We rent grounds equipment to contractors and councils, who mow steep banks after a ten-minute introduction at the counter.
We need a tracked, remote-controlled lawn mower, so that the operator can stand clear of the slope.

1. Volume is 300 machines a year, at a purchase price of no more than €6,000 each.
2. It cuts at least 500 mm wide. The operator sets the cutting height from the transmitter, at least from 20 to 150 mm.
3. It works on banks of 30 degrees, up, down and across, travels at 3.5 km/h or more, and stays put when stopped.
4. It works six hours a day, from dawn to dusk. No stop to refuel or recharge may take over ten minutes.
5. It fits a trailer bay 1,050 mm wide and 1,000 mm long, and passes under solar panels 700 mm above the ground.
6. Mass is 136 kg (300 lb), the class that our light trailers are planned for.
7. Its electrical system is 24 V, to suit our depot chargers.
8. Customers will hit stones, kerbs and stumps. One such knock should cost a cheap part at most. People will also lean on the bodywork with 250 N.
9. Blade guarding follows ISO 5395. A stop control on the machine, or loss of the radio signal, stops both travel and blades. Radio range is at least 150 m.
10. It lives in rain, wet grass and dust, and is hosed down after each hire.
11. Our fitters change worn cutting parts in 15 minutes with hand tools.
12. The maker will be a builder of agricultural or grounds machinery, with the usual cutting, forming, machining, welding and finishing, subcontractors for castings, mouldings and forgings, and catalogue suppliers for drives, engines and electrics.

The designer's answer:

**What a 30 degree bank asks**

I start with energy. Six hours at an average of 2.5 kW is 15 kWh. At about 0.15 kWh/kg, a lithium pack for that weighs 100 kg, which leaves almost nothing of 136 kg for a mower. Petrol refills in minutes, so a mower engine of 224 cc and 4.4 kW does the work. Tracks that steer by speed difference want independent, reversible drives. Two hydrostatic units would do it, but they need hoses, oil and a linkage for radio control, and they strain a €6,000 price. I take two 24 V gearmotors, fed by a 1,500 W generator, which the engine drives by belt, and two small lead batteries.

For the drive I assume 152 kg, the sum of my parts estimate. The slope pulls 152 × 9.81 × sin 30° = 746 N. I allow 15% of the normal load, about 190 N, for rolling in grass. The sprocket has 11 teeth on a 60 mm pitch, so its pitch radius is 660 / 2π = 105 mm, and each side needs 49 N m. Turning over a 594 mm contact length at a friction of 0.7 adds about 18 N m, which makes 67. The gearmotors give 69 N m rated and 130 peak. At 100 rpm the track runs 66 m/min, or 3.96 km/h. A spring brake in each gearmotor holds the machine when the current goes.

At peak torque the 8 × 7 × 32 key carries 130 / 0.0125 = 10.4 kN. Over 24 × 3.1 mm in the sprocket hub, that is 140 MPa against 235 for S235. The four M8 screws of the gear case, on a 52 mm radius, take about 625 N each from the torque.

**The engine moves with the deck**

A deck ahead of the tracks would be easy to reach. But the deck is 683 mm long and the tracks 808, and the bay allows 1,000. So the deck hangs between the tracks.

With the engine fixed to the frame, its belt would have to follow 170 mm of height change. I bolt the engine to the deck instead, so the shaft drives the cutter directly and only cables cross to the frame. The price is a lift that carries about 45 kg.

Four cranks with 118 mm arms make a parallelogram that keeps the deck level. Tie rods turn the rear pair and a cross tube joins the front pair. Two actuators push on studs at 50 mm radius. On level ground the worst place is the top: 441 N × 118 × cos 33° = 43.6 N m, over an effective lever of 35 mm, is 1,250 N. Nose up on a 30 degree bank it is 1,480 N. Each actuator gives 1,500 N, so the pair has twice the need. One alone would have 20 N over on an estimated mass, so that it holds isn't shown until the deck is weighed. They use 74.5 mm of their 75 mm stroke, for a cut from 10 to 180 mm. I choose the push-only kind: the deck rides up over a stump and can't be driven down onto it. At the lowest cut the stud collars land on the side tubes, which take the knocks instead of the screws.

**Stones and kerbs**

A fixed bar blade passes every stone into the crankshaft. I use an 8 mm S355 carrier with two swinging blades in hardened 42CrMo4, each on a bush and an M10 bolt. The tips sweep 550 mm, 7 mm inside the skirts. At 3,200 rpm a blade of about 0.12 kg with its centre at 225 mm pulls 3 kN, or 47 MPa on the bush.

The deck is 3 mm S235, folded and welded at the corners. A pressed deck would be neat, but its die can't be paid for by 300 a year. Ribs 28 mm high tie the engine to the hangers. I estimate the lowest deck frequency at 75 Hz against 53 Hz at the crankshaft, still to be tested. Skirts and rubber flaps reach 4 mm below the blades, and 23 chains back the rear row. A folded pan keeps the belt away from the cutter.

On a kerb or a steep bank, one track may carry nearly everything: 1,490 N, 94 mm outboard of the side plate's middle. Three gussets share the 140 N m. With a 50 mm strip of the plate, each sees about 95 MPa, and a shock factor of two makes 190 against the 355 MPa of S355, if they share equally. A kerb under one idler loads the nearest most, which has to be worked out before release. The side plates are 4 mm S355, folded at the top into a rail and at the bottom into a foot on the track beam. The frame pieces are laser cut, folded or sawn. Plates find their places by tabs and dowels, and the tubes lie in a welding fixture, so no press tools are needed.

Each track runs on three steel wheels, 150 mm across. They are 20 mm wide, more than the 12 mm drive pockets, so they roll on rubber. Each has two sealed 6204 bearings behind lip seals. The end axles slide in slots, and M12 eye bolts tension the track.

The hood is 1.5 mm sheet rolled to 700 mm radius, with ten meshed vents. Its rear edge is folded down 24 mm. For 250 N in the middle of 592 mm the moment is 37 N m. With 40 mm of skin acting, the stress is about 155 MPa against 235.

**Wires that follow the deck**

Batteries, fuses, motor driver and control board sit in a folded box at the rear, with a gasketed lid. The harness and the throttle cable to the deck run through clamps on the motors' ends, which keep them inboard of the lift; the brake cable passes the right motor's end without one. All have slack for the full travel. The receiver's aerial leads out of the steel box. The stop button opens the coil circuits of the contactor, the relays and a holding magnet. The track brakes close, the ignition is earthed, and the magnet lets go of the brake lever, so a spring sets the flywheel brake. Loss of signal does the same through the controller.

Tracks, engine, generator, gearmotors, actuators, lamps, radio and switches are all bought, since none is worth developing for 300 machines.

**Order of building**

The frame is welded and coated first, then takes wheels and lift. The rear pivot pins go in before the tracks, which cover them. Gearmotors, sprockets and tracks follow, then the electrics. The deck is built complete on a bench and hung on four pins with the frame on a hoist. The hood goes on last with ten screws. For blade service the machine is hoisted, and each blade comes off with one bolt. Nobody may reach under it on the hook, so every machine comes with two bought steel trestles, 1,000 mm wide, 600 high and rated for 200 kg each, which aren't in the model yet. They stand across under both tracks, one below the front idlers and one below the rear, where the load is greater: 152 × 335 / 594 = 86 kg. Setting the machine down on them comes first, within the 15 minutes.

**Against the list**

- Price: not costed; a priced parts list has to be held against the €6,000 before release. Lead batteries, a stock mower engine, catalogue gearmotors and folded sheet without press tools serve it.
- Cut: met, 550 mm wide for the 500 asked, and 10 to 180 mm high for 20 to 150.
- 30 degree banks: to be tested. With the deck up I estimate the centre of mass at y 82, z 292, and the rear idlers stand at y 341, so it rears over at nearly 42 degrees nose up: (341 − 82) / 292 = 0.887. That is the thinnest margin, and it comes from putting the box behind the engine. From 33 degrees the controller only lets it back down. A 60 mm stone under the front idlers takes 6 degrees on the bank (594 × sin 6° = 62 mm) and leaves more than 5. With the track beams 50 mm further forward it would rear over at 36 degrees, and the same stone would use up all that is left. Where the beams are, idlers 594 mm apart take up the track's 31 links. The track wraps 81 degrees of the sprocket, which has a tooth every 33, so at least two teeth pull. Sideways it tips at about 53. Grip and the engine's lubrication on a slope also need trials.
- Speed: met at rated motor speed, 3.96 km/h against 3.5. Holding on the brakes is to be tested.
- Working day: to be tested for fuel use, and for refuelling within ten minutes. Refuelling replaces charging, and two lamps cover dusk.
- Size: met. It is 934 mm wide, 904 long from lamps to key, and 594 high at the throttle lever, with the transmitter off; the limits are 1,050, 1,000 and 700.
- Mass: missed. My estimate is 152 kg, 16 over; guards and deck ribs are part of it, and I won't thin those. Leaving out both batteries would save only 11 kg, so I see no cheap cure and ask the buyer: can the light trailers carry 152 kg?
- 24 V: met, by two 12 V batteries in series. The charging socket is rated for 3 A, so I also ask the buyer which plug and current the depot chargers have.
- Knocks: to be tested. Swinging blades and the floating deck are there for it.
- Leaning: to be tested. The hood's rear edge holds by calculation, but the skin between the vents isn't worked out.
- Guarding: the skirts reach 4 mm below the blades, where ISO 5395 asks for 3; thrown objects, blade stopping time and signal loss are to be tested.
- Radio range: to be tested.
- Weather: rain, dust and hosing are to be tested. A jet could pass the box's filtered side vents, so each has a hood of folded 1.5 mm sheet, open only at the bottom, which the filter guard's four screws hold on spacers. It stands 30 mm off the guard and reaches 41 mm below the lowest slot, so a jet gets in only from below: square to the side at more than about 54 degrees (tan 54° = 41 / 30), but slantwise from in front or behind at more than about 24, since the lowest slot's far end lies 90 mm from the hood's outer corner (41 / 90 = 0.456). That stays open: the hoods need a baffle below that still lets the air in, and until they have it the hose must stay off the vents from below. Between the lower spacers and beside them the air has 24 cm², against 25 in the guard's slots. What air that costs the fan has to be tested.
- Blade change in 15 minutes: to be tested.

Two economies remain. The lift has no position sensor, so the operator judges the height between its ends. The tracks have no speed feedback, so the operator corrects drift on a cross slope. Whether customers manage both after a ten-minute introduction has to be tried; if not, the sensors must go in.

design.py (build123d, millimetres) builds the pieces and their assembly, and ends with product, the parts list, where each made piece names the folder of its shop programs. Its other words: bodies: what moves as one, the first standing still; joins: how the copies of a body hold; joints: a tree, each at 0 in the pose drawn; stops: copies that meet at the end of a range; loops: pins that close a linkage; couples: gears, screws, belts and cables; rolls: how it runs on the floor; cables: drawn only; order: each copy with the way it comes from, and how far; show: about six seconds of the product at work; along: threaded on before the wire is fixed; yearly: how many are made in a year; spec: the ratings, loads, sizes and flows of such a product; drives: what moves each axis. Part 1 of 4:

FILE: design.py
import math

from build123d import *

# The lamps face -y, the machine's left is +x; of two copies the first is the left one. The deck is drawn fully raised.

SIDES = (1, -1)
UP = (Align.CENTER, Align.CENTER, Align.MIN)
DOWN = (Align.CENTER, Align.CENTER, Align.MAX)

# Body
BODY_HALF = 300
PLATE_T = 4
INNER_HALF = BODY_HALF - PLATE_T
TOP = 570
NOSE, HOOD_REAR, BAY_REAR, REAR = -400, -22, 323, 427
RAIL_W, RAIL_LIP = 27, 22
RELIEF_W, RELIEF_DEEP = 4, 12
FOOT_W, FOOT_FRONT, FOOT_REAR = 78, -205, 285  # the flange that lies on the track beam
TONGUE_W, TONGUE_L, TONGUE_YS, DOWEL_D = 110, 60, (-80, 184), 6  # between the wheels it reaches across the beam and is dowelled to it
TAB_L, TAB_PLAY = 20, 0.2  # welded plates stand in slots by their tabs
WELD_SLOTS = [((-348, 334), 0), ((-368, 324), 90)]  # through which the side tube's front end is welded: middle, turn
RAIL_HOLE, RAIL_HOLE_D = (42, 556), 6
WINDOWS = [  # corners as y, z, radius
    [(-368, 380, 4), (-368, 428, 20), (-250, 492, 450), (-116, 529, 8), (-108, 506, 12), (-79, 494, 3), (-79, 346, 10), (-328, 344, 8), (-341, 372, 20)],
    [(-39, 462, 3), (-38, 528, 14), (-10, 536, 15), (0, 545, 5), (86, 545, 3), (126, 452, 8), (93, 405, 6), (35, 449, 120)],
    [(-40, 352, 4), (-40, 417, 4), (25, 411, 110), (78, 367, 8), (78, 352, 5)],
    [(300, 539, 3), (300, 438, 16), (272, 438, 20), (170, 488, 10), (164, 539, 14)],
]
TIE_DOWN, TIE_DOWN_D = (-324, 314), 14
TUBE_W, TUBE_H, TUBE_WALL, TUBE_R = 40, 30, 2, 4
SIDE_TUBE_FRONT, SIDE_TUBE_REAR, PIVOT_HOLE = -372, 60, 16.25
SIDE_TUBE_X = INNER_HALF - TUBE_W / 2
REAR_TUBE_Y = 350
GUSSET_T, GUSSET_RIB, GUSSET_TOP, GUSSET_TAB_Z, GUSSET_YS = 8, 12, 335, 280, (-122, 44, 277)

# Hood
HOOD_R, HOOD_T, HOOD_BEND = 700, 1.5, 2
HOOD_AXIS = (0, TOP - HOOD_R)
HOOD_HALF = INNER_HALF - 0.5
HOOD_START, HOOD_END = 3, 34  # degrees from the crown, where the roll begins and ends
HOOD_LIP = 24  # folded down along the rear edge
NOSE_LOW = 317
RIB_T, RIB_W = 6, 21
HOOD_SCREW_R, HOOD_SCREW_ANGLES = 688, (4.4, 16.75, 29.1)
NOSE_SCREWS = [(NOSE + 12, 420), (NOSE + 12, 340)]
# Vents: corners as x, distance from the crown along the sheet, radius
SLOT_X, SLOT_W, SLOT_H, SLOT_R, SLOT_ROWS = 167, 102, 42, 17, (104, 158, 210)
WEDGE_VENT = [(124, 229, 3), (162, 191, 6), (217, 191, 16), (217, 229, 16)]
CENTRE_VENT = [(-112, 191, 8), (112, 191, 8), (82, 229, 3), (-82, 229, 3)]
WINDOW_VENT, WINDOW_VENT_AT = [(107, 266, 14), (211, 266, 14), (200, 312, 120), (178, 344, 4), (107, 344, 12)], (159, 305)
ARCH_HALF, ARCH_TOP, ARCH_FOOT = 146, 342, 388
MESH_T, MESH_CELL, MESH_OPEN, MESH_LAP = 0.6, (7, 5.6), 0.7, 4  # the mesh is drawn at twice its pitch
LAMP_X, LAMP_Z, LAMP_W, LAMP_H, LAMP_DEEP, LAMP_STUDS = 148, 391, 128, 56, 24, 80

# Rear box; all that is inside it, and its lid
BOX_T, BOX_LOW, BOX_FLANGE, BOX_TAB_ZS = 2, 355, 20, (390, 545)
WALL_IN, BOX_FLOOR = BAY_REAR + BOX_T, BOX_LOW + BOX_T
GASKET_T, GASKET_SQUEEZED, GASKET_SIDE, GASKET_HOLE = 3, 2, 12, 9  # the clinch nuts stand proud of the flanges, and the lid is screwed down on them
LID_IN, LID_OUT, LID_LOW = REAR + GASKET_SQUEEZED, REAR + GASKET_SQUEEZED + BOX_T, BOX_LOW + 3
LID_PITCH, LID_PEG_X, LID_ROWS = 184, 180, (BOX_LOW + 12, TOP - 12)
LID_SCREWS, LID_PEGS = [(k * LID_PITCH / 2, z) for z in LID_ROWS for k in (-3, -1, 1, 3)], [(s * LID_PEG_X, LID_ROWS[1]) for s in SIDES]  # unscrewed, the lid hangs on two pegs
CABLE_HOLE, CABLE_HOLE_D = (272, 522), 35
CABLE_WAYS = {  # through each side's grommet: outboard of and above its middle, diameter
    1: {"motor": (1, -7.8, 12), "lift": (9.5, 0, 5), "lamps": (6, 7.5, 5), "starter": (-9, -1, 8), "earth": (-4.5, 8, 8), "engine": (1, 1.5, 5)},
    -1: {"motor": (5, -6, 12), "lift": (6, 7, 5), "regulator": (-7.5, -1.5, 12), "aerial": (-3, 11, 2), "magnet": (0, 5.5, 3)}}
CLIP_AXIS, CLIP_Z, CLIP_YS, NOSE_CLIPS = 5, 530, (112, -60), [(206, 428), (0, 400)]  # for the lamps' leads
P_CLIPS, P_CLIP_WALL, P_CLIP_LEG, P_CLIP_R, P_CLIP_TURN = {1: 16, -1: 12}, 2.3, 7.5, 31, 45  # on each motor's inner end: they keep the deck's cables inboard of the lift
BATTERY, BATTERY_XS = (181, 77, 167), (22.5, -158.5)
TERMINAL_AT = (78, 26)
PAD_T, PAD_SQUEEZED, PAD_W, BACK_PAD_L, SIDE_PAD_L = 3, 2, 25, 350, 60
STRAP_X, STRAP_Z, STRAP_H, STRAP_FLANGE, STRAP_HALF, STRAP_STUDS = sum(BATTERY_XS) / 2, 440, 30, 14, BATTERY[0] + PAD_SQUEEZED, 400
STUD_L, STUD_HOLE = 10, 7  # weld studs M5; the holes clear their flanges
STRAP_DEEP = BATTERY[1] + PAD_SQUEEZED
SHELF_Z, SHELF_RISE, SHELF_DEEP = 541, 14, 26  # fuses and sensor stand above their lugs, so that a battery can be lifted over the lower flange
DRIVER_AT, DRIVER, DRIVER_STUDS = (209, 406), (88, 84, 40), 106
SENSOR_AT, SENSOR_W, SENSOR_STUDS, PROBE_AT = (-217, SHELF_Z), 40, 58, (-261, 494)
FUSE_AT, FUSE_W, FUSE_STUDS = (-70, SHELF_Z), 170, 190
RECEIVER_AT = (76, 537)
CONTACTOR_AT, CONTACTOR_D, CONTACTOR_H, CONTACTOR_POLES, CONTACTOR_SCREWS = (204, 398), 46, 78, 24, 58
BOARD_AT, BOARD_W, BOARD_H, BOARD_T, BOARD_HOLES, STANDOFF_L = (188, 506), 116, 88, 1.6, (106, 78), 8
BOARD_POSTS = [(BOARD_AT[0] + i * BOARD_HOLES[0] / 2, BOARD_AT[1] + k * BOARD_HOLES[1] / 2) for i in (1, 0, -1) for k in SIDES]
BOARD_PLUGS = {  # keyed upright headers, in the board's own x and y
    "left lift": (-41, 36), "right lift": (-28, 36), "lamps": (-14, 36), "stop": (16, 36), "engine": (36, 36), "receiver": (52, 20),
    "supply": (-36, -36), "contactor": (-12, -36), "driver": (14, -36), "key": (36, -36), "magnet": (52, -27),
    "fan": (-52, -24), "lamp switch": (-52, -10), "meter": (-52, 4), "charger": (-51, 20)}
STOP_AT, KEY_AT, METER_AT, ROCKER_AT = (170, 522), (170, 467), (232, 522), (232, 467)
METER_CUT = (45, 26)
VENT_AT, VENT_D, VENT_SCREWS, GUARD_T = (376, 457), 88, 82.5, 4
VENT_HOOD_HALF, VENT_HOOD_LOW, VENT_SPACER = 49, 76, (8, 4.3, 30)  # the hoods keep a hose's jet off the filter mats
VENT_HOOD_DEEP = GUARD_T + VENT_SPACER[2] + HOOD_T
SOCKET_AT, SOCKET_D, SOCKET_SCREWS = (394, 536), 20, 38
BRAKE_AT, BRAKE_STUDS, BRAKE_HALF, BRAKE_THROW, BRAKE_SQUARE = (-213, 290, 412), 76, 12, 25, 7
MAGNET_AT, MAGNET_D, MAGNET_L, KEEPER_T = (-247, 372), 30, 22, 3  # holds the brake lever over for as long as the engine may run
THROTTLE_AT, THROTTLE_STOP = (BODY_HALF - RAIL_W / 2, 146), (-19.5, -14)
INNER_STUDS = [(x + s * span / 2, z) for (x, z), span in (((STRAP_X, STRAP_Z), STRAP_STUDS), (DRIVER_AT, DRIVER_STUDS), (SENSOR_AT, SENSOR_STUDS), (FUSE_AT, FUSE_STUDS)) for s in SIDES]
OUTER_STUDS = [(BRAKE_AT[0], BRAKE_AT[2] + s * BRAKE_STUDS / 2) for s in SIDES]

# Running gear
TRACK_X, TRACK_W, TRACK_PITCH, TRACK_LINKS = 392, 150, 60, 31
CARCASS, LUG_H, CORD = 17, 15, 8  # the steel cords lie CORD under the inner face
LUG = [(15, 0), (29, -1), (41, 4), (43, 14), (54, 14), (55, 3), (72, -2), (72, -12), (54, -7), (43, -7), (31, -15), (23, -15), (21, -10), (15, -10)]
LUG_FOOT = [(12, 8), (28, 7), (35, 11), (37, 22), (61, 22), (62, 10), (74.5, 6), (74.5, -20), (54, -15), (45, -15), (35, -23), (19, -23), (16, -18), (12, -18)]
WHEEL_D, WHEEL_T, WHEEL_HOLES, WHEEL_HOLE_D, WHEEL_HOLE_R = 150, 20, 6, 26, 50  # wider than the drive pockets, it rolls on the rubber beside them
AXLE_Z = WHEEL_D / 2 + CARCASS + LUG_H
BEAM_Y, AXLE_STEP, ROLLER_Y = 44, 297, 58  # so far apart, the idlers take up the track's links
AXLE_YS = (BEAM_Y - AXLE_STEP, ROLLER_Y, BEAM_Y + AXLE_STEP)
BEAM_W, BEAM_T, BEAM_TOP, BEAM_LOW, BEAM_END = 62, 4, 148, 84, AXLE_STEP + 40
WHEEL_SLOT_W, WHEEL_SLOT_L, AXLE_SLOT_L = WHEEL_T + 4, 150, 44
DRAW_LUG_YS, DRAW_LUG_T, DRAW_LUG_W, DRAW_LUG_H = {-1: -149, 1: 271}, 8, 26, 30
AXLE_WASHER_T, EYE_T, EYE_D, DRAW_BOLT_L = 6, 14, 25, 140
DRAW_X = AXLE_WASHER_T + EYE_T / 2  # from the beam's web
BEARING_BORE, BEARING_D, BEARING_W = 20, 47, 14  # 6204-2RS
HUB_L, HUB_D, HUB_SEAT, HUB_SHOULDER = 50, 59, 57, 41
HUB_BORE = BEARING_D - 0.02  # N7, as the outer rings turn under load; the bearings have C3 play for it
BEARING_IN = 3  # from the wheel's middle to the shoulders of hub and axle
SEAL_D, SEAL_W = 30, 7  # lip seals 30 x 47 x 7
COLLAR_L, COLLAR_BORE, COLLAR_NOSE = BEAM_W / 2 - BEAM_T - BEARING_IN - BEARING_W, BEARING_BORE + 0.05, 26  # the beam's webs spring open, and the bolts draw them onto the collars
AXLE_L, AXLE_D, AXLE_COLLAR, AXLE_TAP = BEAM_W - 2 * (BEAM_T + 1), BEARING_BORE - 0.02, 25, 21
SPROCKET_AT, SPROCKET_TEETH, SPROCKET_T, TOOTH_H = (200, 286), 11, 10, 11
SPROCKET_ROOT = round(SPROCKET_TEETH * TRACK_PITCH / 2 / math.pi) - CORD
SPROCKET_HUB_D, SPROCKET_SEAT, SPROCKET_HUB_L = 49, 45, 40
MOTOR_AT, MOTOR_D, MOTOR_L, MOTOR_FLANGE = (188, 367), 100, 126, 120
MOTOR_LEAD = 85  # from the side plate to where the lead goes in
MOTOR_OFFSET = math.dist(MOTOR_AT, SPROCKET_AT)
MOTOR_LEAN = math.degrees(math.atan2(MOTOR_AT[1] - SPROCKET_AT[1], MOTOR_AT[0] - SPROCKET_AT[0]))
CASE_R, CASE_DEEP, CASE_BOLTS = 68, 48, [(14, 50), (14, -50), (-40, 34), (-40, -34)]  # gear case
OUTPUT_D, OUTPUT_KEY = 25, (8, 7, 32)  # key to DIN 6885
OUTPUT_SHOULDER = TRACK_X - SPROCKET_HUB_L / 2 - BODY_HALF
END_WASHER_D, END_WASHER_T, SHAFT_TAP = 36, 8, 30
TRACK_WHEELS = [(*SPROCKET_AT, SPROCKET_ROOT), (AXLE_YS[0], AXLE_Z, WHEEL_D / 2), (AXLE_YS[2], AXLE_Z, WHEEL_D / 2)]

# Lift
PIVOT_Z, PIVOT_YS = 325, (-278, 8)
CUT_HIGH = 180  # the actuators' whole stroke lowers the cut from here to 10
ARM, ARM_UP, LEVER_ANGLE = 118, 33, 104
STUD_R, TIE_R, CROSS_R = 50, 75, 110
CRANK_X, CRANK_T = 246, 8
CRANK_OUT, CRANK_IN = CRANK_X + CRANK_T / 2, CRANK_X - CRANK_T / 2
CRANK_HUB_D, CRANK_HUB_COLLAR, CRANK_HUB_BORE, CRANK_HUB_L = 28, 34, 18, 34
BUSH_FLANGE, END_PLAY = 1, 0.5  # play between welded parts, and under the pins' circlips
CRANK_HUB_OUT = INNER_HALF - TUBE_W - BUSH_FLANGE - END_PLAY
CROSS_D, CROSS_WALL, CROSS_HALF = 25, 2, CRANK_OUT + 3
TIE_X, TIE_D, TIE_THREAD, TIE_ENGAGED, TIE_END, TIE_BALL = 222, 8, 24, 13, 36, 12
TIE_L, TIE_SPACER_L = PIVOT_YS[1] - PIVOT_YS[0] - 2 * (TIE_END - TIE_ENGAGED), CRANK_IN - TIE_X - TIE_BALL / 2
TIE_SPACER = (14, 8.3)
ACTUATOR_X, ACTUATOR_PIN, ACTUATOR_IN, ACTUATOR_STROKE, ACTUATOR_EYE = 273, (-60, 366), 180, 75, 20
# The actuators are of the push-only kind: the nut lifts the rod but doesn't hold it, so the deck rides up over what it meets and is never forced down
STOP_D = 35  # the studs' collars land on the side tubes at the lowest cut, and take the knocks there
EAR_T, EAR_GAP, EAR_FOOT, EAR_BACK = 5, ACTUATOR_EYE + 1, 30, 5
EAR_BASE_AT = (ACTUATOR_PIN[0] + EAR_BACK, PIVOT_Z + TUBE_H / 2 + EAR_T / 2)
HANGER_T, HANGER_BORE, HANGER_LEAN = 8, 14, -4
HANGER_X = CRANK_IN - BUSH_FLANGE - END_PLAY - HANGER_T / 2
# Pins: diameter, head diameter, head height, grip up to the groove, groove diameter (DIN 471; DIN 6799 on the actuators), the head's chamfer
CLIP_T, CLIP_GROOVE, PIN_TAIL = 1, 1.1, 2.5
PIVOT_PIN = (15.95, 24, 3, BODY_HALF - CRANK_HUB_OUT + CRANK_HUB_L + BUSH_FLANGE + END_PLAY, 15.2, 1)
HANGER_PIN = (11.95, 18, 3, CRANK_OUT - HANGER_X + HANGER_T / 2 + END_PLAY, 11.5)
ACTUATOR_REAR_PIN = (10, 15, 3, EAR_GAP + 2 * EAR_T + END_PLAY, 8)

# Deck and cutter
DECK_DEEP, DECK_T, DECK_HALF, DECK_FRONT, DECK_REAR, DECK_LIP = 95, 3, 285, -320, 330, 34
SKIRT = DECK_DEEP + 4  # 3 or more below the blades, ISO 5395
LEDGE_DROP, LEDGE_END = 37, DECK_REAR + 33  # the rear lip turns outward and carries the chains
DECK_RIB_T, DECK_RIB_H, LONG_RIB_X, LONG_RIB_ENDS, LONG_RIB_TABS = 5, 28, 100, (-215, 315), (-120, 250)  # they keep the deck's lowest mode, 75 Hz, above the crankshaft's 53
DECK_Z = CUT_HIGH + DECK_DEEP
ENGINE_Y, ENGINE_PCD, ENGINE_HOLE = 5, 203, 120
ENGINE_BOLTS = [(i * ENGINE_PCD / math.sqrt(8), k * ENGINE_PCD / math.sqrt(8)) for i in SIDES for k in SIDES]
ENGINE_SHAFT, ENGINE_SHAFT_L, ENGINE_KEY = 25.4, 62, (6.35, 6.35, 40)  # 1 inch mower shaft with a 7/16-20 UNF end
SHOULDER = 13  # of both shafts, under the deck's top
PULLEY_W, ENGINE_PULLEY, GENERATOR_PULLEY, PULLEY_GROOVE = 20, 106, 95, 12  # pitch diameters for section A, ISO 4183
BELT_W, BELT_H, BELT_PITCH, BELT_FLANK, BELT_CENTRES = 13, 8, 3.3, math.tan(math.radians(17)), 212  # grooves of 34 degrees, to which the bent belt closes
BELT_FIT, BELT_TAKE_UP = 19, 25  # the generator slides so far forward and back
GENERATOR_Y = ENGINE_Y + BELT_CENTRES
BELT_GUARD_HALF, BELT_GUARD_T, BELT_GUARD_DEEP, BELT_GUARD_ENDS, BELT_GUARD_TAB = 62, 2, 47, (-58, 302), 30
BELT_GUARD_STUDS = [(s * (BELT_GUARD_HALF + 12), y) for s in SIDES for y in (-5, 272)]
REGULATOR_X, REGULATOR, REGULATOR_BOLTS = -158, (100, 150, 50), 170  # in the open on the deck, which the cutter's draught cools
REGULATOR_HOLES = [(REGULATOR_X, ENGINE_Y + s * REGULATOR_BOLTS / 2) for s in SIDES]
TAILPIPE_AT, TAILPIPE_D, TAILPIPE_WALL, TAILPIPE_DROP, TAILPIPE_LEGS = (-128, -202, 70), 20, 1.5, 55, (60, 56)  # it blows forward, under the nose
TAILPIPE_ANGLE, TAILPIPE_BEND = 45, 40
GENERATOR_BOLTS, GENERATOR_SHAFT, GENERATOR_KEY = 156, 19, (6, 6, 14)
GENERATOR_BEARING, GENERATOR_SEATS, ROTOR_D = (47, 25, 12), (3, 108), 58  # 6005-2RS at each end of the magnet drum
BLADE_HUB_L, BLADE_HUB_D, BLADE_FLANGE, BLADE_FLANGE_T, SPIGOT_D, CARRIER_BOLTS = 36, 45, 78, 12, 36, 58
CARRIER_T, CARRIER_TOP, CUTTER_BOLT_L = 8, SHOULDER + PULLEY_W + BLADE_HUB_L, 44.5
PULLEY_WASHER = (28, 10.5, 4)  # DIN 6340
CUT_W, BLADE_AT, BLADE_T, BLADE_ROOT, BLADE_HALF, BLADE_BEVEL, BLADE_PLAY = 550, 180, 4, 17, 26, 25, 0.5
BLADE_L = round(math.sqrt((CUT_W / 2) ** 2 - BLADE_HALF**2)) - BLADE_AT
BLADE_NECK = 60  # from the pivot to where the edges begin
BLADE_TOP = CARRIER_TOP + CARRIER_T + BLADE_PLAY
BLADE_DROP = DECK_DEEP - BLADE_TOP - BLADE_T
BUSH_D, BUSH_HEAD, BUSH_HEAD_T, BUSH_HOLE = 16, 28, 4, 10.2
FLAPS, FLAP_PITCH, FLAP_T, FLAP_BOLT_Z, CLAMP_T = 7, 80, 5, DECK_Z - 21, 3
FLAP_LOW = DECK_Z - SKIRT  # as low as the skirts; bent inward, a flap still clears the blades
FLAP_YS = (DECK_FRONT, DECK_REAR - DECK_T)  # each row hangs on the front face of its lip
FLAP, FLAP_HOLE = [(s * (FLAP_PITCH / 2 - 1), *corner) for s in SIDES for corner in [(FLAP_LOW - FLAP_BOLT_Z, 3), (14,)][::s]], 7
FLAP_XS = [(k - (FLAPS - 1) / 2) * FLAP_PITCH for k in range(FLAPS)]
CHAINS, CHAIN_PITCH, CHAIN_SLOT, CHAIN_ROD, CHAIN_ROD_L = 23, 24, (18, 5), (DECK_REAR + 18, DECK_Z - LEDGE_DROP + 2.5), 585
CHAIN_XS = [(k - (CHAINS - 1) / 2) * CHAIN_PITCH for k in range(CHAINS)]
COVER_HALF, COVER_T, COVER_H, COVER_FOOT, COVER_FRONT, COVER_REAR = 132, 2, 200, 24, 160, 300
COVER_BOLTS = [(s * (COVER_HALF + 14), y) for s in SIDES for y in (COVER_FRONT + 20, COVER_REAR - 30)]
STARTER_AT, GENERATOR_GLAND = (104, -10), (-66, 70)

# Transmitter, lying on the hood
RADIO_AT, RADIO_LEAN, RADIO_T, RADIO_FEET, RADIO_FOOT_H = 2, 7.7, 44, 112, 4
RADIO = [(0, -68, 0), (79, -68, 12), (84, 0, 200), (84, 72, 22), (52, 94, 40), (26, 100, 4), (22, 107, 4), (0, 107, 0)]
GIMBAL_AT, GIMBAL_D, SCREEN_Y, GRIP_LINES = (51, 48), 52, -27, (-8, -26, -44)


def polar(r, angle, about=(0, 0)):
    return about[0] + r * math.cos(math.radians(angle)), about[1] + r * math.sin(math.radians(angle))


def rounded(corners):
    """A face through corners (x, y) or (x, y, radius)."""
    points, edges, ends = [Vector(*c[:2]) for c in corners], [], []
    for k, corner in enumerate(corners):
        p, r = points[k], corner[2] if len(corner) > 2 else 0
        a, b = (points[k - 1] - p).normalized(), (points[(k + 1) % len(points)] - p).normalized()
        half = math.radians(a.get_angle(b)) / 2
        reach = r / math.tan(half)
        ends.append((p + a * reach, p + b * reach))
        if r:
            edges.append(Edge.make_three_point_arc(ends[-1][0], p + (a + b).normalized() * (r / math.sin(half) - r), ends[-1][1]))
    edges += [Edge.make_line(ends[k - 1][1], ends[k][0]) for k in range(len(ends)) if (ends[k - 1][1] - ends[k][0]).length > 1e-6]
    face = Face(Wire(edges))
    return face if face.normal_at().Z > 0 else Face(Wire([e.reversed() for e in face.outer_wire().order_edges()[::-1]]))


def both_halves(corners):
    """The corners of a shape that is symmetric about x = 0, from those of its right half."""
    half = [c for c in corners if c[0]]
    return half + [(-c[0], *c[1:]) for c in half[::-1]]


def folded(middle, t, r):
    """The section of sheet t thick that is bent along the middle line, with inside radius r."""
    points = [Vector(*p) for p in middle]
    normals = [Vector(-(b - a).Y, (b - a).X).normalized() for a, b in zip(points, points[1:])]
    left, right = [], []
    for k, p in enumerate(points):
        a, b = normals[max(k - 1, 0)], normals[min(k, len(normals) - 1)]
        out, turn = (a + b) * (t / 2 / (1 + a.dot(b))), a.cross(b).Z
        radii = (0, 0) if abs(turn) < 1e-9 else (r, r + t) if turn > 0 else (r + t, r)
        left.append(((p + out).X, (p + out).Y, radii[0]))
        right.append(((p - out).X, (p - out).Y, radii[1]))
    return rounded(right + left[::-1])


def tangents(wheels):
    """For wheels (x, y, r) in anticlockwise order: the direction of the normal of each run that leaves one."""
    runs = zip(wheels, wheels[1:] + wheels[:1])
    return [math.degrees(math.atan2(b[1] - a[1], b[0] - a[0]) - math.acos((a[2] - b[2]) / math.dist(a[:2], b[:2]))) for a, b in runs]


def wrapped(wheels, grow=0):
    """The face that a band round the wheels encloses."""
    normals, edges = tangents(wheels), []
    for k, (a, b) in enumerate(zip(wheels, wheels[1:] + wheels[:1])):
        lap = (normals[k] - normals[k - 1]) % 360
        edges.append(Edge.make_three_point_arc(*(polar(a[2] + grow, normals[k - 1] + lap * f, a) for f in (0, 0.5, 1))))
        edges.append(Edge.make_line(polar(a[2] + grow, normals[k], a), polar(b[2] + grow, normals[k], b)))
    return Face(Wire(edges))


def tab_slot(t, turn=0):
    """The slot for the tab of a plate t thick; unturned, it lies along x."""
    return Rot(Z=turn) * Face.make_rect(TAB_L + TAB_PLAY, t + TAB_PLAY)


def lathe_section(profile):
    """A turned piece's half section from corners (diameter, z)."""
    return Plane.XZ * rounded([(c[0] / 2, *c[1:]) for c in profile])


def across(x, y, z, turn=0):
    """A place for a flat piece that stands lengthwise: its z points along +x, its x is turned from +y toward +z."""
    return Location(Plane((x, y, z), x_dir=(0, *polar(1, turn)), z_dir=(1, 0, 0)))


def along_x(way, x, y, z, turn=0):
    return Location(Plane((x, y, z), x_dir=(0, *polar(1, turn)), z_dir=(way, 0, 0)))


def along_y(way, x, y, z):
    return Location(Plane((x, y, z), x_dir=(-way, 0, 0), z_dir=(0, way, 0)))


def along_z(way, x, y, z):
    return Location(Plane((x, y, z), x_dir=(1, 0, 0), z_dir=(0, 0, way)))


def on_hood(x, distance, r=HOOD_R):
    """The tangent plane of the hood, that far from its crown; its y points to the rear."""
    angle = 90 + math.degrees(distance / HOOD_R)
    return Plane((x, *polar(r, angle, HOOD_AXIS)), x_dir=(1, 0, 0), z_dir=(0, *polar(1, angle)))


HOOD_SCREWS = [polar(HOOD_SCREW_R, 90 + a, HOOD_AXIS) for a in HOOD_SCREW_ANGLES] + NOSE_SCREWS
CASE_HOLES = [polar(v, MOTOR_LEAN + 90, polar(u, MOTOR_LEAN, SPROCKET_AT)) for u, v in CASE_BOLTS]
VENT_HOLES = [(VENT_AT[0] + i * VENT_SCREWS / 2, VENT_AT[1] + k * VENT_SCREWS / 2) for i in SIDES for k in SIDES]
SOCKET_HOLES = [(SOCKET_AT[0] + s * SOCKET_SCREWS / 2, SOCKET_AT[1]) for s in SIDES]
HANGER_PINS = [polar(ARM, ARM_UP, (y, PIVOT_Z)) for y in PIVOT_YS]
TIE_PINS = [polar(TIE_R, ARM_UP + LEVER_ANGLE, (y, PIVOT_Z)) for y in PIVOT_YS]
STUD_AT = polar(STUD_R, ARM_UP + LEVER_ANGLE, (PIVOT_YS[0], PIVOT_Z))
CROSS_AT = polar(CROSS_R, ARM_UP + LEVER_ANGLE, (PIVOT_YS[0], PIVOT_Z))
ACTUATOR_OUT = math.dist(STUD_AT, ACTUATOR_PIN)
ACTUATOR_TRAVEL = ACTUATOR_OUT - math.dist(polar(STUD_R, math.degrees(math.asin((TUBE_H + STOP_D) / 2 / STUD_R)), (PIVOT_YS[0], PIVOT_Z)), ACTUATOR_PIN)  # down to the stops, just short of the end switch
ACTUATOR_LEAN = math.degrees(math.atan2(STUD_AT[1] - ACTUATOR_PIN[1], STUD_AT[0] - ACTUATOR_PIN[0]))


# ---------------------------------------------------------------- Frame


def side_plate(side):
    bend = 2 * PLATE_T
    rail_from, middle = HOOD_REAR + RELIEF_W, BODY_HALF - PLATE_T / 2
    web_low, web_high = BEAM_TOP + bend, TOP - bend
    outline = [(NOSE, TOP), (NOSE, 297, 22), (FOOT_FRONT, 295, 32), (FOOT_FRONT, web_low), (FOOT_REAR, web_low), (FOOT_REAR, 205, 60), (380, 345, 60), (REAR, 357, 6), (REAR, TOP, 2),
               (BAY_REAR + RELIEF_W, TOP), (BAY_REAR + RELIEF_W, TOP - RELIEF_DEEP), (BAY_REAR, TOP - RELIEF_DEEP), (BAY_REAR, web_high),
               (rail_from, web_high), (rail_from, TOP - RELIEF_DEEP), (HOOD_REAR, TOP - RELIEF_DEEP), (HOOD_REAR, TOP)]
    with BuildSketch() as brow:
        with Locations((NOSE, NOSE_LOW)):
            Rectangle(HOOD_REAR - NOSE, TOP - NOSE_LOW, align=Align.MIN)
        with Locations(HOOD_AXIS):
            Circle(HOOD_R, mode=Mode.SUBTRACT)
    with BuildPart() as plate:
        with BuildSketch(Plane.YZ.offset(INNER_HALF)):
            add(rounded(outline))
            add([brow.sketch, *map(rounded, WINDOWS)], mode=Mode.SUBTRACT)
            slots = [(EAR_BASE_AT, EAR_T, 0), *[((y, GUSSET_TAB_Z), GUSSET_T, 90) for y in GUSSET_YS], *[((BAY_REAR + BOX_T / 2, z), BOX_T + 1, 90) for z in BOX_TAB_ZS]]
            add([Pos(place) * tab_slot(t, turn) for place, t, turn in slots], mode=Mode.SUBTRACT)
            add([Pos(place) * tab_slot(PLATE_T, turn) for place, turn in WELD_SLOTS], mode=Mode.SUBTRACT)
            holes = [([MOTOR_AT], MOTOR_D + 3), (CASE_HOLES, 9), (HOOD_SCREWS, 6.6), ([(y, PIVOT_Z) for y in PIVOT_YS], PIVOT_HOLE), ([TIE_DOWN], TIE_DOWN_D), ([RAIL_HOLE], RAIL_HOLE_D),
                     ([VENT_AT], VENT_D), (VENT_HOLES, 4.5)]
            for places, d in holes + [([SOCKET_AT], SOCKET_D + 0.5), (SOCKET_HOLES, 4.5)] * (side > 0):
                with Locations(*places):
                    Circle(d / 2, mode=Mode.SUBTRACT)
        extrude(amount=PLATE_T)
        lip = BODY_HALF - RAIL_W + PLATE_T / 2
        rail = folded([(middle, web_high - 1), (middle, TOP - PLATE_T / 2), (lip, TOP - PLATE_T / 2), (lip, TOP - RAIL_LIP)], PLATE_T, PLATE_T)
        extrude(Plane.XZ.offset(-rail_from) * rail, BAY_REAR - rail_from, dir=(0, 1, 0))
        foot = folded([(middle, web_low + 1), (middle, BEAM_TOP + PLATE_T / 2), (BODY_HALF + FOOT_W, BEAM_TOP + PLATE_T / 2)], PLATE_T, PLATE_T)
        extrude(Plane.XZ.offset(-FOOT_FRONT) * foot, FOOT_REAR - FOOT_FRONT, dir=(0, 1, 0))
        with BuildSketch(Plane.XY.offset(BEAM_TOP)):
            with Locations(*[(BODY_HALF, y) for y in TONGUE_YS]):
                add(rounded([(FOOT_W, -TONGUE_L / 2), (TONGUE_W, -TONGUE_L / 2, 6), (TONGUE_W, TONGUE_L / 2, 6), (FOOT_W, TONGUE_L / 2)]))
            with Locations(*[(TRACK_X, y) for y in TONGUE_YS]):
                Circle((DOWEL_D + TAB_PLAY) / 2, mode=Mode.SUBTRACT)
        extrude(amount=PLATE_T)
        if side > 0:
            with Locations((*THROTTLE_AT, TOP)):
                Hole(5.5 / 2, 2 * PLATE_T)  # for the throttle lever's pivot
        else:
            mirror(about=Plane.YZ, mode=Mode.REPLACE)
    return plate.part


def make_side_plate_left():
    return side_plate(1)


def make_side_plate_right():
    return side_plate(-1)


def frame_tube(length, pivots=()):
    with BuildPart() as tube:
        with BuildSketch():
            RectangleRounded(TUBE_W, TUBE_H, TUBE_R)
            RectangleRounded(TUBE_W - 2 * TUBE_WALL, TUBE_H - 2 * TUBE_WALL, TUBE_R - TUBE_WALL, mode=Mode.SUBTRACT)
        extrude(amount=length)
        for z in pivots:
            with Locations(Plane.YZ.shift_origin((0, 0, z))):
                Hole(PIVOT_HOLE / 2)
    return tube.part


SIDE_TUBE_L, SIDE_TUBE_HOLES = SIDE_TUBE_REAR - SIDE_TUBE_FRONT, [y - SIDE_TUBE_FRONT for y in PIVOT_YS]
FRONT_TUBE_L, REAR_TUBE_L = 2 * (INNER_HALF - TUBE_W), 2 * INNER_HALF


def make_side_tube():
    return frame_tube(SIDE_TUBE_L, SIDE_TUBE_HOLES)


def make_front_tube():
    return frame_tube(FRONT_TUBE_L)


def make_rear_tube():
    return frame_tube(REAR_TUBE_L)


def make_track_beam():
    """An upturned channel with its origin midway between the idlers; the wheels stand up through its back."""
    web, top, low = (BEAM_W - BEAM_T) / 2, BEAM_TOP - AXLE_Z, BEAM_LOW - AXLE_Z
    back_end, shoulder = AXLE_STEP + 8, top - 2 * BEAM_T - 4
    with BuildPart() as beam:
        extrude(Plane.XZ * folded([(-web, low), (-web, top - BEAM_T / 2), (web, top - BEAM_T / 2), (web, low)], BEAM_T, BEAM_T), BEAM_END, both=True)
        with BuildSketch(Plane.YZ):
            add(rounded(both_halves([(BEAM_END, low, 24), (BEAM_END, shoulder, 24), (back_end, shoulder), (back_end, top + 1)])))
            with Locations((ROLLER_Y - BEAM_Y, 0)):
                Circle(6.5, mode=Mode.SUBTRACT)
            with Locations(*[(s * (AXLE_STEP - 8), 0) for s in SIDES]):
                SlotCenterToCenter(AXLE_SLOT_L, 13, mode=Mode.SUBTRACT)
            with Locations(*[(y - BEAM_Y, 0) for y in DRAW_LUG_YS.values()]):
                add(tab_slot(DRAW_LUG_T, 90), mode=Mode.SUBTRACT)
        extrude(amount=BEAM_W, both=True, mode=Mode.INTERSECT)
        with BuildSketch(Plane.XY.offset(top)):
            with Locations((0, ROLLER_Y - BEAM_Y), *[(0, s * (AXLE_STEP - 28)) for s in SIDES]):
                SlotOverall(WHEEL_SLOT_L, WHEEL_SLOT_W, rotation=90)
            with Locations(*[(0, y - BEAM_Y) for y in TONGUE_YS]):
                Circle((DOWEL_D + TAB_PLAY) / 2)
        extrude(amount=-BEAM_T, mode=Mode.SUBTRACT)
    return beam.part


def make_gusset():
    high = GUSSET_TOP - BEAM_TOP - PLATE_T
    with BuildPart() as gusset:
        with BuildSketch():
            add(rounded([(6, 0), (FOOT_W - 5, 0), (FOOT_W - 5, 6, 3), (GUSSET_RIB, 72, 30), (GUSSET_RIB, high, 8), (0, high), (0, 6)]))
            with Locations((-PLATE_T / 2, GUSSET_TAB_Z - BEAM_TOP - PLATE_T)):
                Rectangle(PLATE_T, TAB_L)
        extrude(amount=GUSSET_T / 2, both=True)
    return gusset.part


def make_draw_lug():
    with BuildPart() as lug:
        with BuildSketch():
            add(rounded([(0, -DRAW_LUG_H / 2), (DRAW_LUG_W, -DRAW_LUG_H / 2, 4), (DRAW_LUG_W, DRAW_LUG_H / 2, 4), (0, DRAW_LUG_H / 2)]))
            Rectangle(BEAM_T, TAB_L, align=(Align.MAX, Align.CENTER))
            with Locations((DRAW_X, 0)):
                Circle(6.5, mode=Mode.SUBTRACT)
        extrude(amount=DRAW_LUG_T / 2, both=True)
    return lug.part


def make_actuator_ear():
    foot = EAR_BASE_AT[1] + EAR_T / 2 - ACTUATOR_PIN[1]
    with BuildPart() as ear:
        with BuildSketch():
            add(rounded([(EAR_BACK - EAR_FOOT / 2, foot), (EAR_BACK + EAR_FOOT / 2, foot), (9, 11, 10), (-11, 11, 10)]))
            with Locations((EAR_BACK, foot - EAR_T / 2)):
                Rectangle(TAB_L, EAR_T)
            Circle(10.3 / 2, mode=Mode.SUBTRACT)
        extrude(amount=EAR_T / 2, both=True)
    return ear.part


def make_ear_base():
    """It lies on the side tube and spaces a pair of ears; its tab, at +x, stands in the side plate."""
    inner, outer = -EAR_GAP / 2 - 2 * EAR_T, INNER_HALF - ACTUATOR_X
    with BuildPart() as base:
        with BuildSketch():
            add(rounded([(inner, -EAR_FOOT / 2 - 1, 3), (outer, -EAR_FOOT / 2 - 1), (outer, EAR_FOOT / 2 + 1), (inner, EAR_FOOT / 2 + 1, 3)]))
            with Locations((outer + PLATE_T / 2, 0)):
                Rectangle(PLATE_T, TAB_L)
            with GridLocations(EAR_GAP + EAR_T, 0, 2, 1):
                add(tab_slot(EAR_T, 90), mode=Mode.SUBTRACT)
        extrude(amount=EAR_T / 2, both=True)
    return base.part


def make_rear_box():
    """Its flanges are set flush with the side plates' rear edges, so the lid's gasket has one face all round."""
    front, back, low, high = BAY_REAR + BOX_T / 2, REAR - BOX_T / 2, BOX_LOW + BOX_T / 2, TOP - BOX_T / 2
    section = folded([(back, BOX_LOW + BOX_FLANGE), (back, low), (front, low), (front, high), (back, high), (back, TOP - BOX_FLANGE)], BOX_T, BOX_T)
    with BuildPart() as box:
        extrude(Plane.YZ * section, INNER_HALF, both=True)
        with Locations(*[(s * (INNER_HALF + PLATE_T / 2), front, z) for s in SIDES for z in BOX_TAB_ZS]):
            Box(PLATE_T, BOX_T, TAB_L)
        for y, places, d in ((BAY_REAR, [(s * CABLE_HOLE[0], CABLE_HOLE[1]) for s in SIDES], CABLE_HOLE_D), (BAY_REAR, [PROBE_AT], 5.5), (REAR, LID_SCREWS, 6.4)):
            with Locations(*[along_y(1, x, y, z) for x, z in places]):
                Cylinder(d / 2, 3 * BOX_T, mode=Mode.SUBTRACT)
        with Locations(*[(CONTACTOR_AT[0] + s * CONTACTOR_SCREWS / 2, CONTACTOR_AT[1], BOX_LOW) for s in SIDES]):
            Cylinder(5.5 / 2, 3 * BOX_T, mode=Mode.SUBTRACT)
    return box.part


LID = both_halves([(BODY_HALF, LID_LOW, 3), (BODY_HALF, TOP, 3)])
GASKET_OPENING = both_halves([(BODY_HALF - GASKET_SIDE, BOX_LOW + BOX_FLANGE, 5), (BODY_HALF - GASKET_SIDE, TOP - BOX_FLANGE, 5)])


def make_lid_gasket():
    with BuildPart() as gasket:
        with BuildSketch():
            add(rounded(LID))
            add(rounded(GASKET_OPENING), mode=Mode.SUBTRACT)
            with Locations(*LID_SCREWS, *LID_PEGS):
                Circle(GASKET_HOLE / 2, mode=Mode.SUBTRACT)
        extrude(amount=GASKET_T)
    return gasket.part


def make_box_lid():
    """Seen from the rear, so its x is the machine's -x."""
    with BuildPart() as lid:
        with BuildSketch():
            add(rounded(LID))
            for places, d in ((LID_SCREWS + LID_PEGS, 5.5), ([STOP_AT, KEY_AT], 22.3)):
                with Locations(*[(-x, z) for x, z in places]):
                    Circle(d / 2, mode=Mode.SUBTRACT)
            for (x, z), size in ((METER_AT, METER_CUT), (ROCKER_AT, (19.2, 13)), ((KEY_AT[0], KEY_AT[1] + 10.95), (3.2, 4))):
                with Locations((-x, z)):
                    Rectangle(*size, mode=Mode.SUBTRACT)
        extrude(amount=BOX_T)
    return lid.part


def make_battery_strap():
    half = [(STRAP_STUDS / 2 + 10, BOX_T / 2), (STRAP_HALF + BOX_T / 2, BOX_T / 2), (STRAP_HALF + BOX_T / 2, STRAP_DEEP + BOX_T / 2)]
    back, top = STRAP_DEEP + BOX_T / 2, BOX_FLOOR + BATTERY[2] - STRAP_Z + BOX_T / 2
    with BuildPart() as strap:
        extrude(folded(both_halves(half), BOX_T, BOX_T), STRAP_H / 2, both=True)
        for x in BATTERY_XS:  # a finger hooks over each battery
            extrude(Plane.YZ.offset(x - STRAP_X) * folded([(back, 0), (back, top), (back - 20, top)], BOX_T, BOX_T), STRAP_H / 2, both=True)
        low = -STRAP_H / 2 - 1.5 * BOX_T
        extrude(Plane.YZ * folded([(back, 0), (back, low), (back + STRAP_FLANGE, low)], BOX_T, BOX_T), STRAP_HALF - 3 * BOX_T, both=True)
        with BuildSketch(Plane.XZ):
            with GridLocations(STRAP_STUDS, 0, 2, 1):
                SlotCenterToCenter(5, STUD_HOLE, rotation=90)  # sets the fingers down on the batteries
        extrude(amount=-BOX_T, mode=Mode.SUBTRACT)
    return strap.part


def battery_pad(length):
    with BuildPart() as pad:
        Box(length, PAD_T, PAD_W, align=(Align.CENTER, Align.MAX, Align.CENTER))
    return pad.part


# ---------------------------------------------------------------- Hood


def hood_section(inside, outside):
    """The band that lies between two depths under the hood's skin, from the start of the roll to the foot of the nose."""
    edges, ends = [], []
    for depth in (inside, outside):
        r, bend = HOOD_R - depth, max(HOOD_BEND + HOOD_T - depth, 0)
        roll = [polar(r, 90 + a, HOOD_AXIS) for a in (HOOD_START, (HOOD_START + HOOD_END) / 2, HOOD_END)]
        corner = polar((roll[2][0] - NOSE - depth) / math.cos(math.radians(HOOD_END)), 180 + HOOD_END, roll[2])
        foot = (NOSE + depth, NOSE_LOW)
        if bend:
            centre = (corner[0] + bend, corner[1] - bend * math.tan(math.radians(45 - HOOD_END / 2)))
            brow = [polar(bend, a, centre) for a in (90 + HOOD_END, 135 + HOOD_END / 2, 180)]
            edges += [Edge.make_three_point_arc(*roll), Edge.make_line(roll[2], brow[0]), Edge.make_three_point_arc(*brow), Edge.make_line(brow[2], foot)]
        else:
            last = math.degrees(math.asin(-(NOSE + depth) / r))
            roll = [polar(r, 90 + a, HOOD_AXIS) for a in (HOOD_START, last / 2, last)]
            edges += [Edge.make_three_point_arc(*roll), Edge.make_line(roll[2], foot)]
        ends.append((roll[0], foot))
    return Face(Wire(edges + [Edge.make_line(a, b) for a, b in zip(*ends)]))


def hood_vents():
    """The ten vents in the flat: x across, y the distance from the crown."""
    with BuildSketch() as vents:
        with Locations(*[(SLOT_X, row) for row in SLOT_ROWS[:2]]):
            RectangleRounded(SLOT_W, SLOT_H, SLOT_R)
        add([rounded(WEDGE_VENT), rounded(WINDOW_VENT)])
        mirror(about=Plane.YZ)
        add(rounded(CENTRE_VENT))
    with BuildSketch() as arch:
        with BuildLine():
            ThreePointArc((-ARCH_HALF, ARCH_FOOT), (0, ARCH_TOP), (ARCH_HALF, ARCH_FOOT))
            Line((ARCH_HALF, ARCH_FOOT), (-ARCH_HALF, ARCH_FOOT))
        make_face()
        fillet(arch.vertices(), 3)
    return vents.faces() + arch.faces()


def make_hood():
    start, lip = polar(HOOD_R - HOOD_T / 2, 90 + HOOD_START, HOOD_AXIS), HOOD_REAR - HOOD_T / 2
    corner = polar((lip - start[0]) / math.cos(math.radians(HOOD_START)), HOOD_START, start)
    with BuildPart() as hood:
        extrude(Plane.YZ * hood_section(HOOD_T, 0), HOOD_HALF, both=True)
        extrude(Plane.YZ * folded([start, corner, (lip, TOP - HOOD_LIP)], HOOD_T, HOOD_BEND), HOOD_HALF, both=True)
        for vent in hood_vents():
            distance = vent.bounding_box().center().Y
            extrude(on_hood(0, distance) * Rot(X=180) * Pos(0, -distance) * vent, 8, both=True, mode=Mode.SUBTRACT)
        for s in SIDES:
            for offset, d in ((-LAMP_STUDS / 2, 5.5), (0, 12), (LAMP_STUDS / 2, 5.5)):
                with Locations(along_y(-1, s * LAMP_X + offset, NOSE, LAMP_Z)):
                    Hole(d / 2, 2 * HOOD_T)
    return hood.part


def make_hood_rib():
    with BuildPart() as rib:
        with BuildSketch():
            add(hood_section(HOOD_T + RIB_W, HOOD_T))
            with Locations(*HOOD_SCREWS):
                Circle(3, mode=Mode.SUBTRACT)  # M6
        extrude(amount=RIB_T / 2, both=True)
    return rib.part


def mesh(corners):
    """Expanded steel cut to the corners; its top is z = 0."""
    blank, (w, h) = rounded(corners), MESH_CELL
    eye = Wire.make_polygon([(w * MESH_OPEN / 2, 0), (0, -h * MESH_OPEN / 2), (-w * MESH_OPEN / 2, 0), (0, h * MESH_OPEN / 2)])
    box, rim = blank.bounding_box(), blank.outer_wire()
    across_n, along_n = int(box.max.X / w * 2), int(box.max.Y / h * 2)
    centres = [Vector(i * w / 2, k * h / 2) for i in range(-across_n, across_n + 1) for k in range(-along_n, along_n + 1) if (i + k) % 2 == 0]
    eyes = [e for c in centres if blank.is_inside(c) and (e := Pos(c) * eye).distance_to(rim) > 0.5]
    with BuildPart() as panel:
        extrude(Face(rim, eyes), MESH_T, dir=(0, 0, -1))
    return panel.part


SLOT_MESH = (SLOT_W / 2 + MESH_LAP, SLOT_H / 2 + MESH_LAP)  # half sizes
CENTRE_MESH, WINDOW_MESH, ARCH_MESH = (110, 23), (55, 43), (144, 27)


def mesh_place(x, distance, half):
    """A flat panel touches the rolled hood at its front and rear edges, where it is tacked."""
    return Location(on_hood(x, distance, math.sqrt((HOOD_R - HOOD_T) ** 2 - half[1] ** 2)))


def make_slot_mesh():
    return mesh(both_halves([(SLOT_MESH[0], -SLOT_MESH[1]), SLOT_MESH]))


def make_centre_mesh():
    return mesh(both_halves([(CENTRE_MESH[0], -CENTRE_MESH[1]), CENTRE_MESH]))


def make_window_mesh():
    return mesh(both_halves([(WINDOW_MESH[0], -WINDOW_MESH[1]), WINDOW_MESH]))


def make_arch_mesh():
    return mesh(both_halves([(ARCH_MESH[0], -ARCH_MESH[1]), (ARCH_MESH[0], -14), (100, 11), (50, ARCH_MESH[1])]))


def make_lamp_base():
    with BuildPart() as base:
        with BuildSketch():
            RectangleRounded(LAMP_W + 4, LAMP_H + 4, 24)
        extrude(amount=6)
        fillet(base.edges().group_by(Axis.Z)[-1], 1.5)
        with GridLocations(LAMP_STUDS - 10, LAMP_H + 3, 2, 2):
            Box(9, 4, 9, align=UP)  # the lens's catches
        with GridLocations(LAMP_STUDS, 0, 2, 1):
            Cylinder(2.5, 11, align=DOWN)
        Cylinder(5, 6, align=DOWN)  # socket for the lead's keyed plug
    return base.part


def make_lamp_rim():
    with BuildPart() as rim:
        with BuildSketch(Plane.XY.offset(6)):
            RectangleRounded(LAMP_W - 2, LAMP_H - 2, 21)
        extrude(amount=LAMP_DEEP - 6)
        fillet(rim.edges().group_by(Axis.Z)[-1], 5)
        with BuildSketch(Plane.XY.offset(9)):
            RectangleRounded(LAMP_W, LAMP_H, 22)
            RectangleRounded(LAMP_W - 4, LAMP_H - 4, 20, mode=Mode.SUBTRACT)
        extrude(amount=1.5, mode=Mode.SUBTRACT)  # the groove that the catches hook into
        with BuildSketch(Plane.XY.offset(LAMP_DEEP)):
            RectangleRounded(92, 28, 5)
        extrude(amount=-8, mode=Mode.SUBTRACT)
    return rim.part


def make_lamp_lens():
    with BuildPart() as lens:
        with BuildSketch(Plane.XY.offset(LAMP_DEEP - 8)):
            RectangleRounded(92, 28, 5)
        extrude(amount=10)
        with Locations(along_x(1, 0, 0, LAMP_DEEP)):
            Cylinder(7, 82)
        with Locations(*[along_x(1, 0, s * 10.5, LAMP_DEEP + 1) for s in SIDES]):
            Cylinder(2.5, 86)  # flutes
    return lens.part


# ---------------------------------------------------------------- Running gear


def track_links():
    """A plane on the track's inner face at each drive pocket, the first over a sprocket tooth; its z points out, its y along the track."""
    normals, spans = tangents(TRACK_WHEELS), []
    for k, (a, b) in enumerate(zip(TRACK_WHEELS, TRACK_WHEELS[1:] + TRACK_WHEELS[:1])):
        spans.append((math.radians((normals[k] - normals[k - 1]) % 360) * (a[2] + CORD), a, normals[k - 1], True))
        spans.append((math.dist(polar(a[2], normals[k], a), polar(b[2], normals[k], b)), a, normals[k], False))
    planes = []
    for link in range(2 * TRACK_LINKS):
        s = link * sum(span[0] for span in spans) / 2 / TRACK_LINKS
        for length, wheel, angle, curved in spans:
            if s <= length:
                angle += math.degrees(s / (wheel[2] + CORD)) * curved
                planes.append(Plane((0, *polar(s * (not curved), angle + 90, polar(wheel[2], angle, wheel))), x_dir=(1, 0, 0), z_dir=(0, *polar(1, angle))))
                break
            s -= length
    return planes[::2], planes[1::2]


SPROCKET_TURN = tangents(TRACK_WHEELS)[-1]


def make_track():
    pockets, bars = track_links()
    with BuildPart() as lug:
        loft([Plane.XY.offset(CARCASS - 5) * rounded(LUG_FOOT), Plane.XY.offset(CARCASS + LUG_H) * rounded(LUG)], ruled=True)
    with BuildPart() as horn:
        loft([Pos(17, 0, 3) * Face.make_rect(13, 24), Pos(17, 0, -18) * Face.make_rect(7, 10)], ruled=True)
    with BuildPart() as track:
        extrude(Plane.YZ * wrapped(TRACK_WHEELS, CARCASS), TRACK_W / 2, both=True)
        extrude(Plane.YZ * wrapped(TRACK_WHEELS), TRACK_W, both=True, mode=Mode.SUBTRACT)
        add([Location(bar) * Rot(Z=turn) * shape.part for bar in bars for turn in (0, 180) for shape in (lug, horn)])
        with Locations(*[bar.offset(CARCASS) for bar in bars]):
            Box(21, 24, 6)  # rubber over the steel drive bar
        with Locations(*[pocket.offset(3) for pocket in pockets]):
            Box(SPROCKET_T + 2, 34, 2 * TOOTH_H - 2, mode=Mode.SUBTRACT)
        with Locations(*[pocket.offset(CARCASS) for pocket in pockets]):
            Box(TRACK_W, 1.5, 2)  # the mould's seams
            with GridLocations(0, 7, 1, 2):
                Box(21, 1.5, 3)
        Box(2 * TRACK_W, 4 * AXLE_STEP, LUG_H, align=DOWN, mode=Mode.SUBTRACT)  # the lugs flatten on the ground
    return track.part

WHEEL_DISC = [(HUB_SEAT + 1.1, -WHEEL_T / 2), (WHEEL_D - 1, -WHEEL_T / 2), (WHEEL_D, 0.5 - WHEEL_T / 2), (WHEEL_D, WHEEL_T / 2 - 0.5), (WHEEL_D - 1, WHEEL_T / 2),
              (HUB_SEAT + 1.1, WHEEL_T / 2), (HUB_SEAT + 0.1, WHEEL_T / 2 - 0.5), (HUB_SEAT + 0.1, 0.5 - WHEEL_T / 2)]


def wheel_disc(profile):
    with BuildPart() as disc:
        revolve(lathe_section(profile), Axis.Z)
        with PolarLocations(WHEEL_HOLE_R, WHEEL_HOLES, 180 / WHEEL_HOLES):
            Hole(WHEEL_HOLE_D / 2)
    return disc.part


def make_wheel_disc():
    return wheel_disc(WHEEL_DISC)


def make_wheel_hub():
    end = HUB_L / 2
    with BuildPart() as hub:
        revolve(lathe_section([(BEARING_D + 1, -end), (HUB_D, -end), (HUB_D, -WHEEL_T / 2), (HUB_SEAT, -WHEEL_T / 2), (HUB_SEAT, end - 1), (HUB_SEAT - 2, end),
                               (BEARING_D + 1, end), (HUB_BORE, end - 0.5), (HUB_BORE, BEARING_IN), (HUB_SHOULDER, BEARING_IN),
                               (HUB_SHOULDER, -BEARING_IN), (HUB_BORE, -BEARING_IN), (HUB_BORE, 0.5 - end)]), Axis.Z)
    return hub.part


def make_axle_collar():
    """It bears on the beam's web at z = 0; its nose leads it through the seal and onto the bearing's inner ring."""
    with BuildPart() as collar:
        revolve(lathe_section([(COLLAR_BORE + 1, 0), (SEAL_D, 0), (SEAL_D, COLLAR_L - 2.5), (COLLAR_NOSE, COLLAR_L), (COLLAR_BORE + 1, COLLAR_L), (COLLAR_BORE, COLLAR_L - 0.5), (COLLAR_BORE, 0.5)]), Axis.Z)
    return collar.part


def make_axle():
    with BuildPart() as axle:
        Cylinder(AXLE_D / 2, AXLE_L)
        chamfer(axle.edges().filter_by(GeomType.CIRCLE), 1)
        Cylinder(AXLE_COLLAR / 2, 2 * BEARING_IN)
        Hole(10.2 / 2)
        with Locations(*[along_z(s, 0, 0, s * AXLE_L / 2) for s in SIDES]):
            Hole(6, AXLE_TAP)  # M12
    return axle.part


def plain_washer(d, bore, t):
    with BuildPart() as washer:
        Cylinder(d / 2, t, align=UP)
        Hole(bore / 2)
    return washer.part


def make_axle_washer():
    return plain_washer(30, 12.5, AXLE_WASHER_T)


def make_end_washer():
    return plain_washer(END_WASHER_D, 11.5, END_WASHER_T)


def make_sprocket():
    with BuildSketch() as windows:
        Circle(SPROCKET_ROOT - 17)
        Circle(38, mode=Mode.SUBTRACT)
        for turn in (0, 90):
            Rectangle(2 * SPROCKET_ROOT, 18, rotation=turn, mode=Mode.SUBTRACT)
        fillet(windows.vertices(), 8)
    with BuildPart() as sprocket:
        with BuildSketch():
            Circle(SPROCKET_ROOT)
            with PolarLocations(SPROCKET_ROOT, SPROCKET_TEETH):
                add(rounded([(-3, -15), (TOOTH_H, -7, 4), (TOOTH_H, 7, 4), (-3, 15)]))
            add(windows.sketch, mode=Mode.SUBTRACT)
            Circle(SPROCKET_SEAT / 2 + 0.15, mode=Mode.SUBTRACT)
        extrude(amount=SPROCKET_T / 2, both=True)
    return sprocket.part


def keyway_top(shaft, key):
    """From the axis to the floor of the hub's keyway."""
    return round(shaft / 2 + key[1] * 0.47, 1)


def keyed(profile, shaft, key):
    with BuildPart() as hub:
        revolve(lathe_section(profile), Axis.Z)
        Box(keyway_top(shaft, key), key[0], 200, align=(Align.MIN, Align.CENTER, Align.CENTER), mode=Mode.SUBTRACT)
    return hub.part


def make_sprocket_hub():
    end = SPROCKET_HUB_L / 2
    return keyed([(OUTPUT_D + 1, -end), (SPROCKET_HUB_D, -end), (SPROCKET_HUB_D, -SPROCKET_T / 2), (SPROCKET_SEAT, -SPROCKET_T / 2), (SPROCKET_SEAT, end - 1), (SPROCKET_SEAT - 2, end),
                  (OUTPUT_D + 1, end), (OUTPUT_D, end - 0.5), (OUTPUT_D, 0.5 - end)], OUTPUT_D, OUTPUT_KEY)


def make_gear_case():
    """Its back lies on the side plate at z = 0, the output is the z axis, the motor stands at +x."""
    with BuildPart() as case:
        extrude(wrapped([(0, 0, CASE_R), (MOTOR_OFFSET - 2, 0, 10)]), CASE_DEEP)
        fillet(case.edges().group_by(Axis.Z)[-1], 6)
        with Locations((MOTOR_OFFSET, 0)):
            Cylinder(MOTOR_FLANGE / 2, 8, align=UP)
        with Locations((MOTOR_OFFSET + MOTOR_FLANGE / 2 - 7, 0, 8)):
            Hole(3.5, 2)
            Cylinder(2.5, 2, align=DOWN)  # a sunk screw
        Cylinder(28, CASE_DEEP + 10, align=UP)  # outer bearing and lip seal
        with Locations((0, 0, 6)):
            Cylinder(15.05, CASE_DEEP + 4, align=UP, mode=Mode.SUBTRACT)
        with Locations(*CASE_BOLTS):
            Cylinder(4, 20, align=UP, mode=Mode.SUBTRACT)
    return case.part


def make_track_motor():
    with BuildPart() as motor:
        with Locations((MOTOR_OFFSET, 0)):
            Cylinder(MOTOR_D / 2, MOTOR_L - 26, align=DOWN)
        with Locations(Plane.YZ.shift_origin((0, 0, -MOTOR_LEAD)).offset(MOTOR_OFFSET + MOTOR_D / 2)):
            Hole(7, 6)  # sunk cable gland
    return motor.part


BRAKE_TAPS = [polar(P_CLIP_R, s * P_CLIP_TURN, (MOTOR_OFFSET, 0)) for s in SIDES]  # M5


def make_motor_brake():
    with BuildPart() as brake:
        with Locations((MOTOR_OFFSET, 0, 26 - MOTOR_L)):
            Cylinder(MOTOR_D / 2, 12, align=DOWN)
            Cylinder(MOTOR_D / 2 - 8, 26, align=DOWN)
        fillet(brake.edges().group_by(Axis.Z)[0], 4)
        with Locations(*[(*place, -MOTOR_L) for place in BRAKE_TAPS]):
            Cylinder(2.5, 10, align=UP, mode=Mode.SUBTRACT)
    return brake.part


def key_seat(shaft, key):
    """From the axis to the floor of the shaft's keyseat."""
    return keyway_top(shaft, key) - key[1] - 0.2


def keyed_shaft(collar, inside, shoulder, d, end, key, key_at, thread):
    with BuildPart() as shaft:
        with Locations((0, 0, inside)):
            Cylinder(collar / 2, shoulder - inside, align=UP)
            Cylinder(d / 2 - 0.01, end - inside, align=UP)
        chamfer(shaft.edges().group_by(Axis.Z)[-1], 0.8)
        with BuildSketch(Plane((key_seat(d, key), 0, key_at), x_dir=(0, 0, 1), z_dir=(1, 0, 0))):
            SlotOverall(key[2], key[0])
        extrude(amount=key[1], mode=Mode.SUBTRACT)
        with Locations((0, 0, end)):
            Hole(thread / 2, SHAFT_TAP)
    return shaft.part


OUTPUT_END = OUTPUT_SHOULDER + SPROCKET_HUB_L - 1


def make_gearmotor_shaft():
    return keyed_shaft(30, 6.1, OUTPUT_SHOULDER, OUTPUT_D, OUTPUT_END, OUTPUT_KEY, TRACK_X - BODY_HALF, 10)


def parallel_key(key):
    with BuildPart() as bar:
        with BuildSketch():
            SlotOverall(key[2], key[0])
        extrude(amount=key[1])
    return bar.part


def key_place(shaft, key, z):
    return Location(Plane((key_seat(shaft, key), 0, z), x_dir=(0, 0, 1), z_dir=(1, 0, 0)))


def make_draw_bolt():
    """Eye bolt to DIN 444: the eye lies about z, the shank points to +x."""
    with BuildPart() as bolt:
        Cylinder(EYE_D / 2, EYE_T)
        with Locations(Plane.YZ):
            Cylinder(6, DRAW_BOLT_L, align=UP)
        Hole(6.1)
    return bolt.part
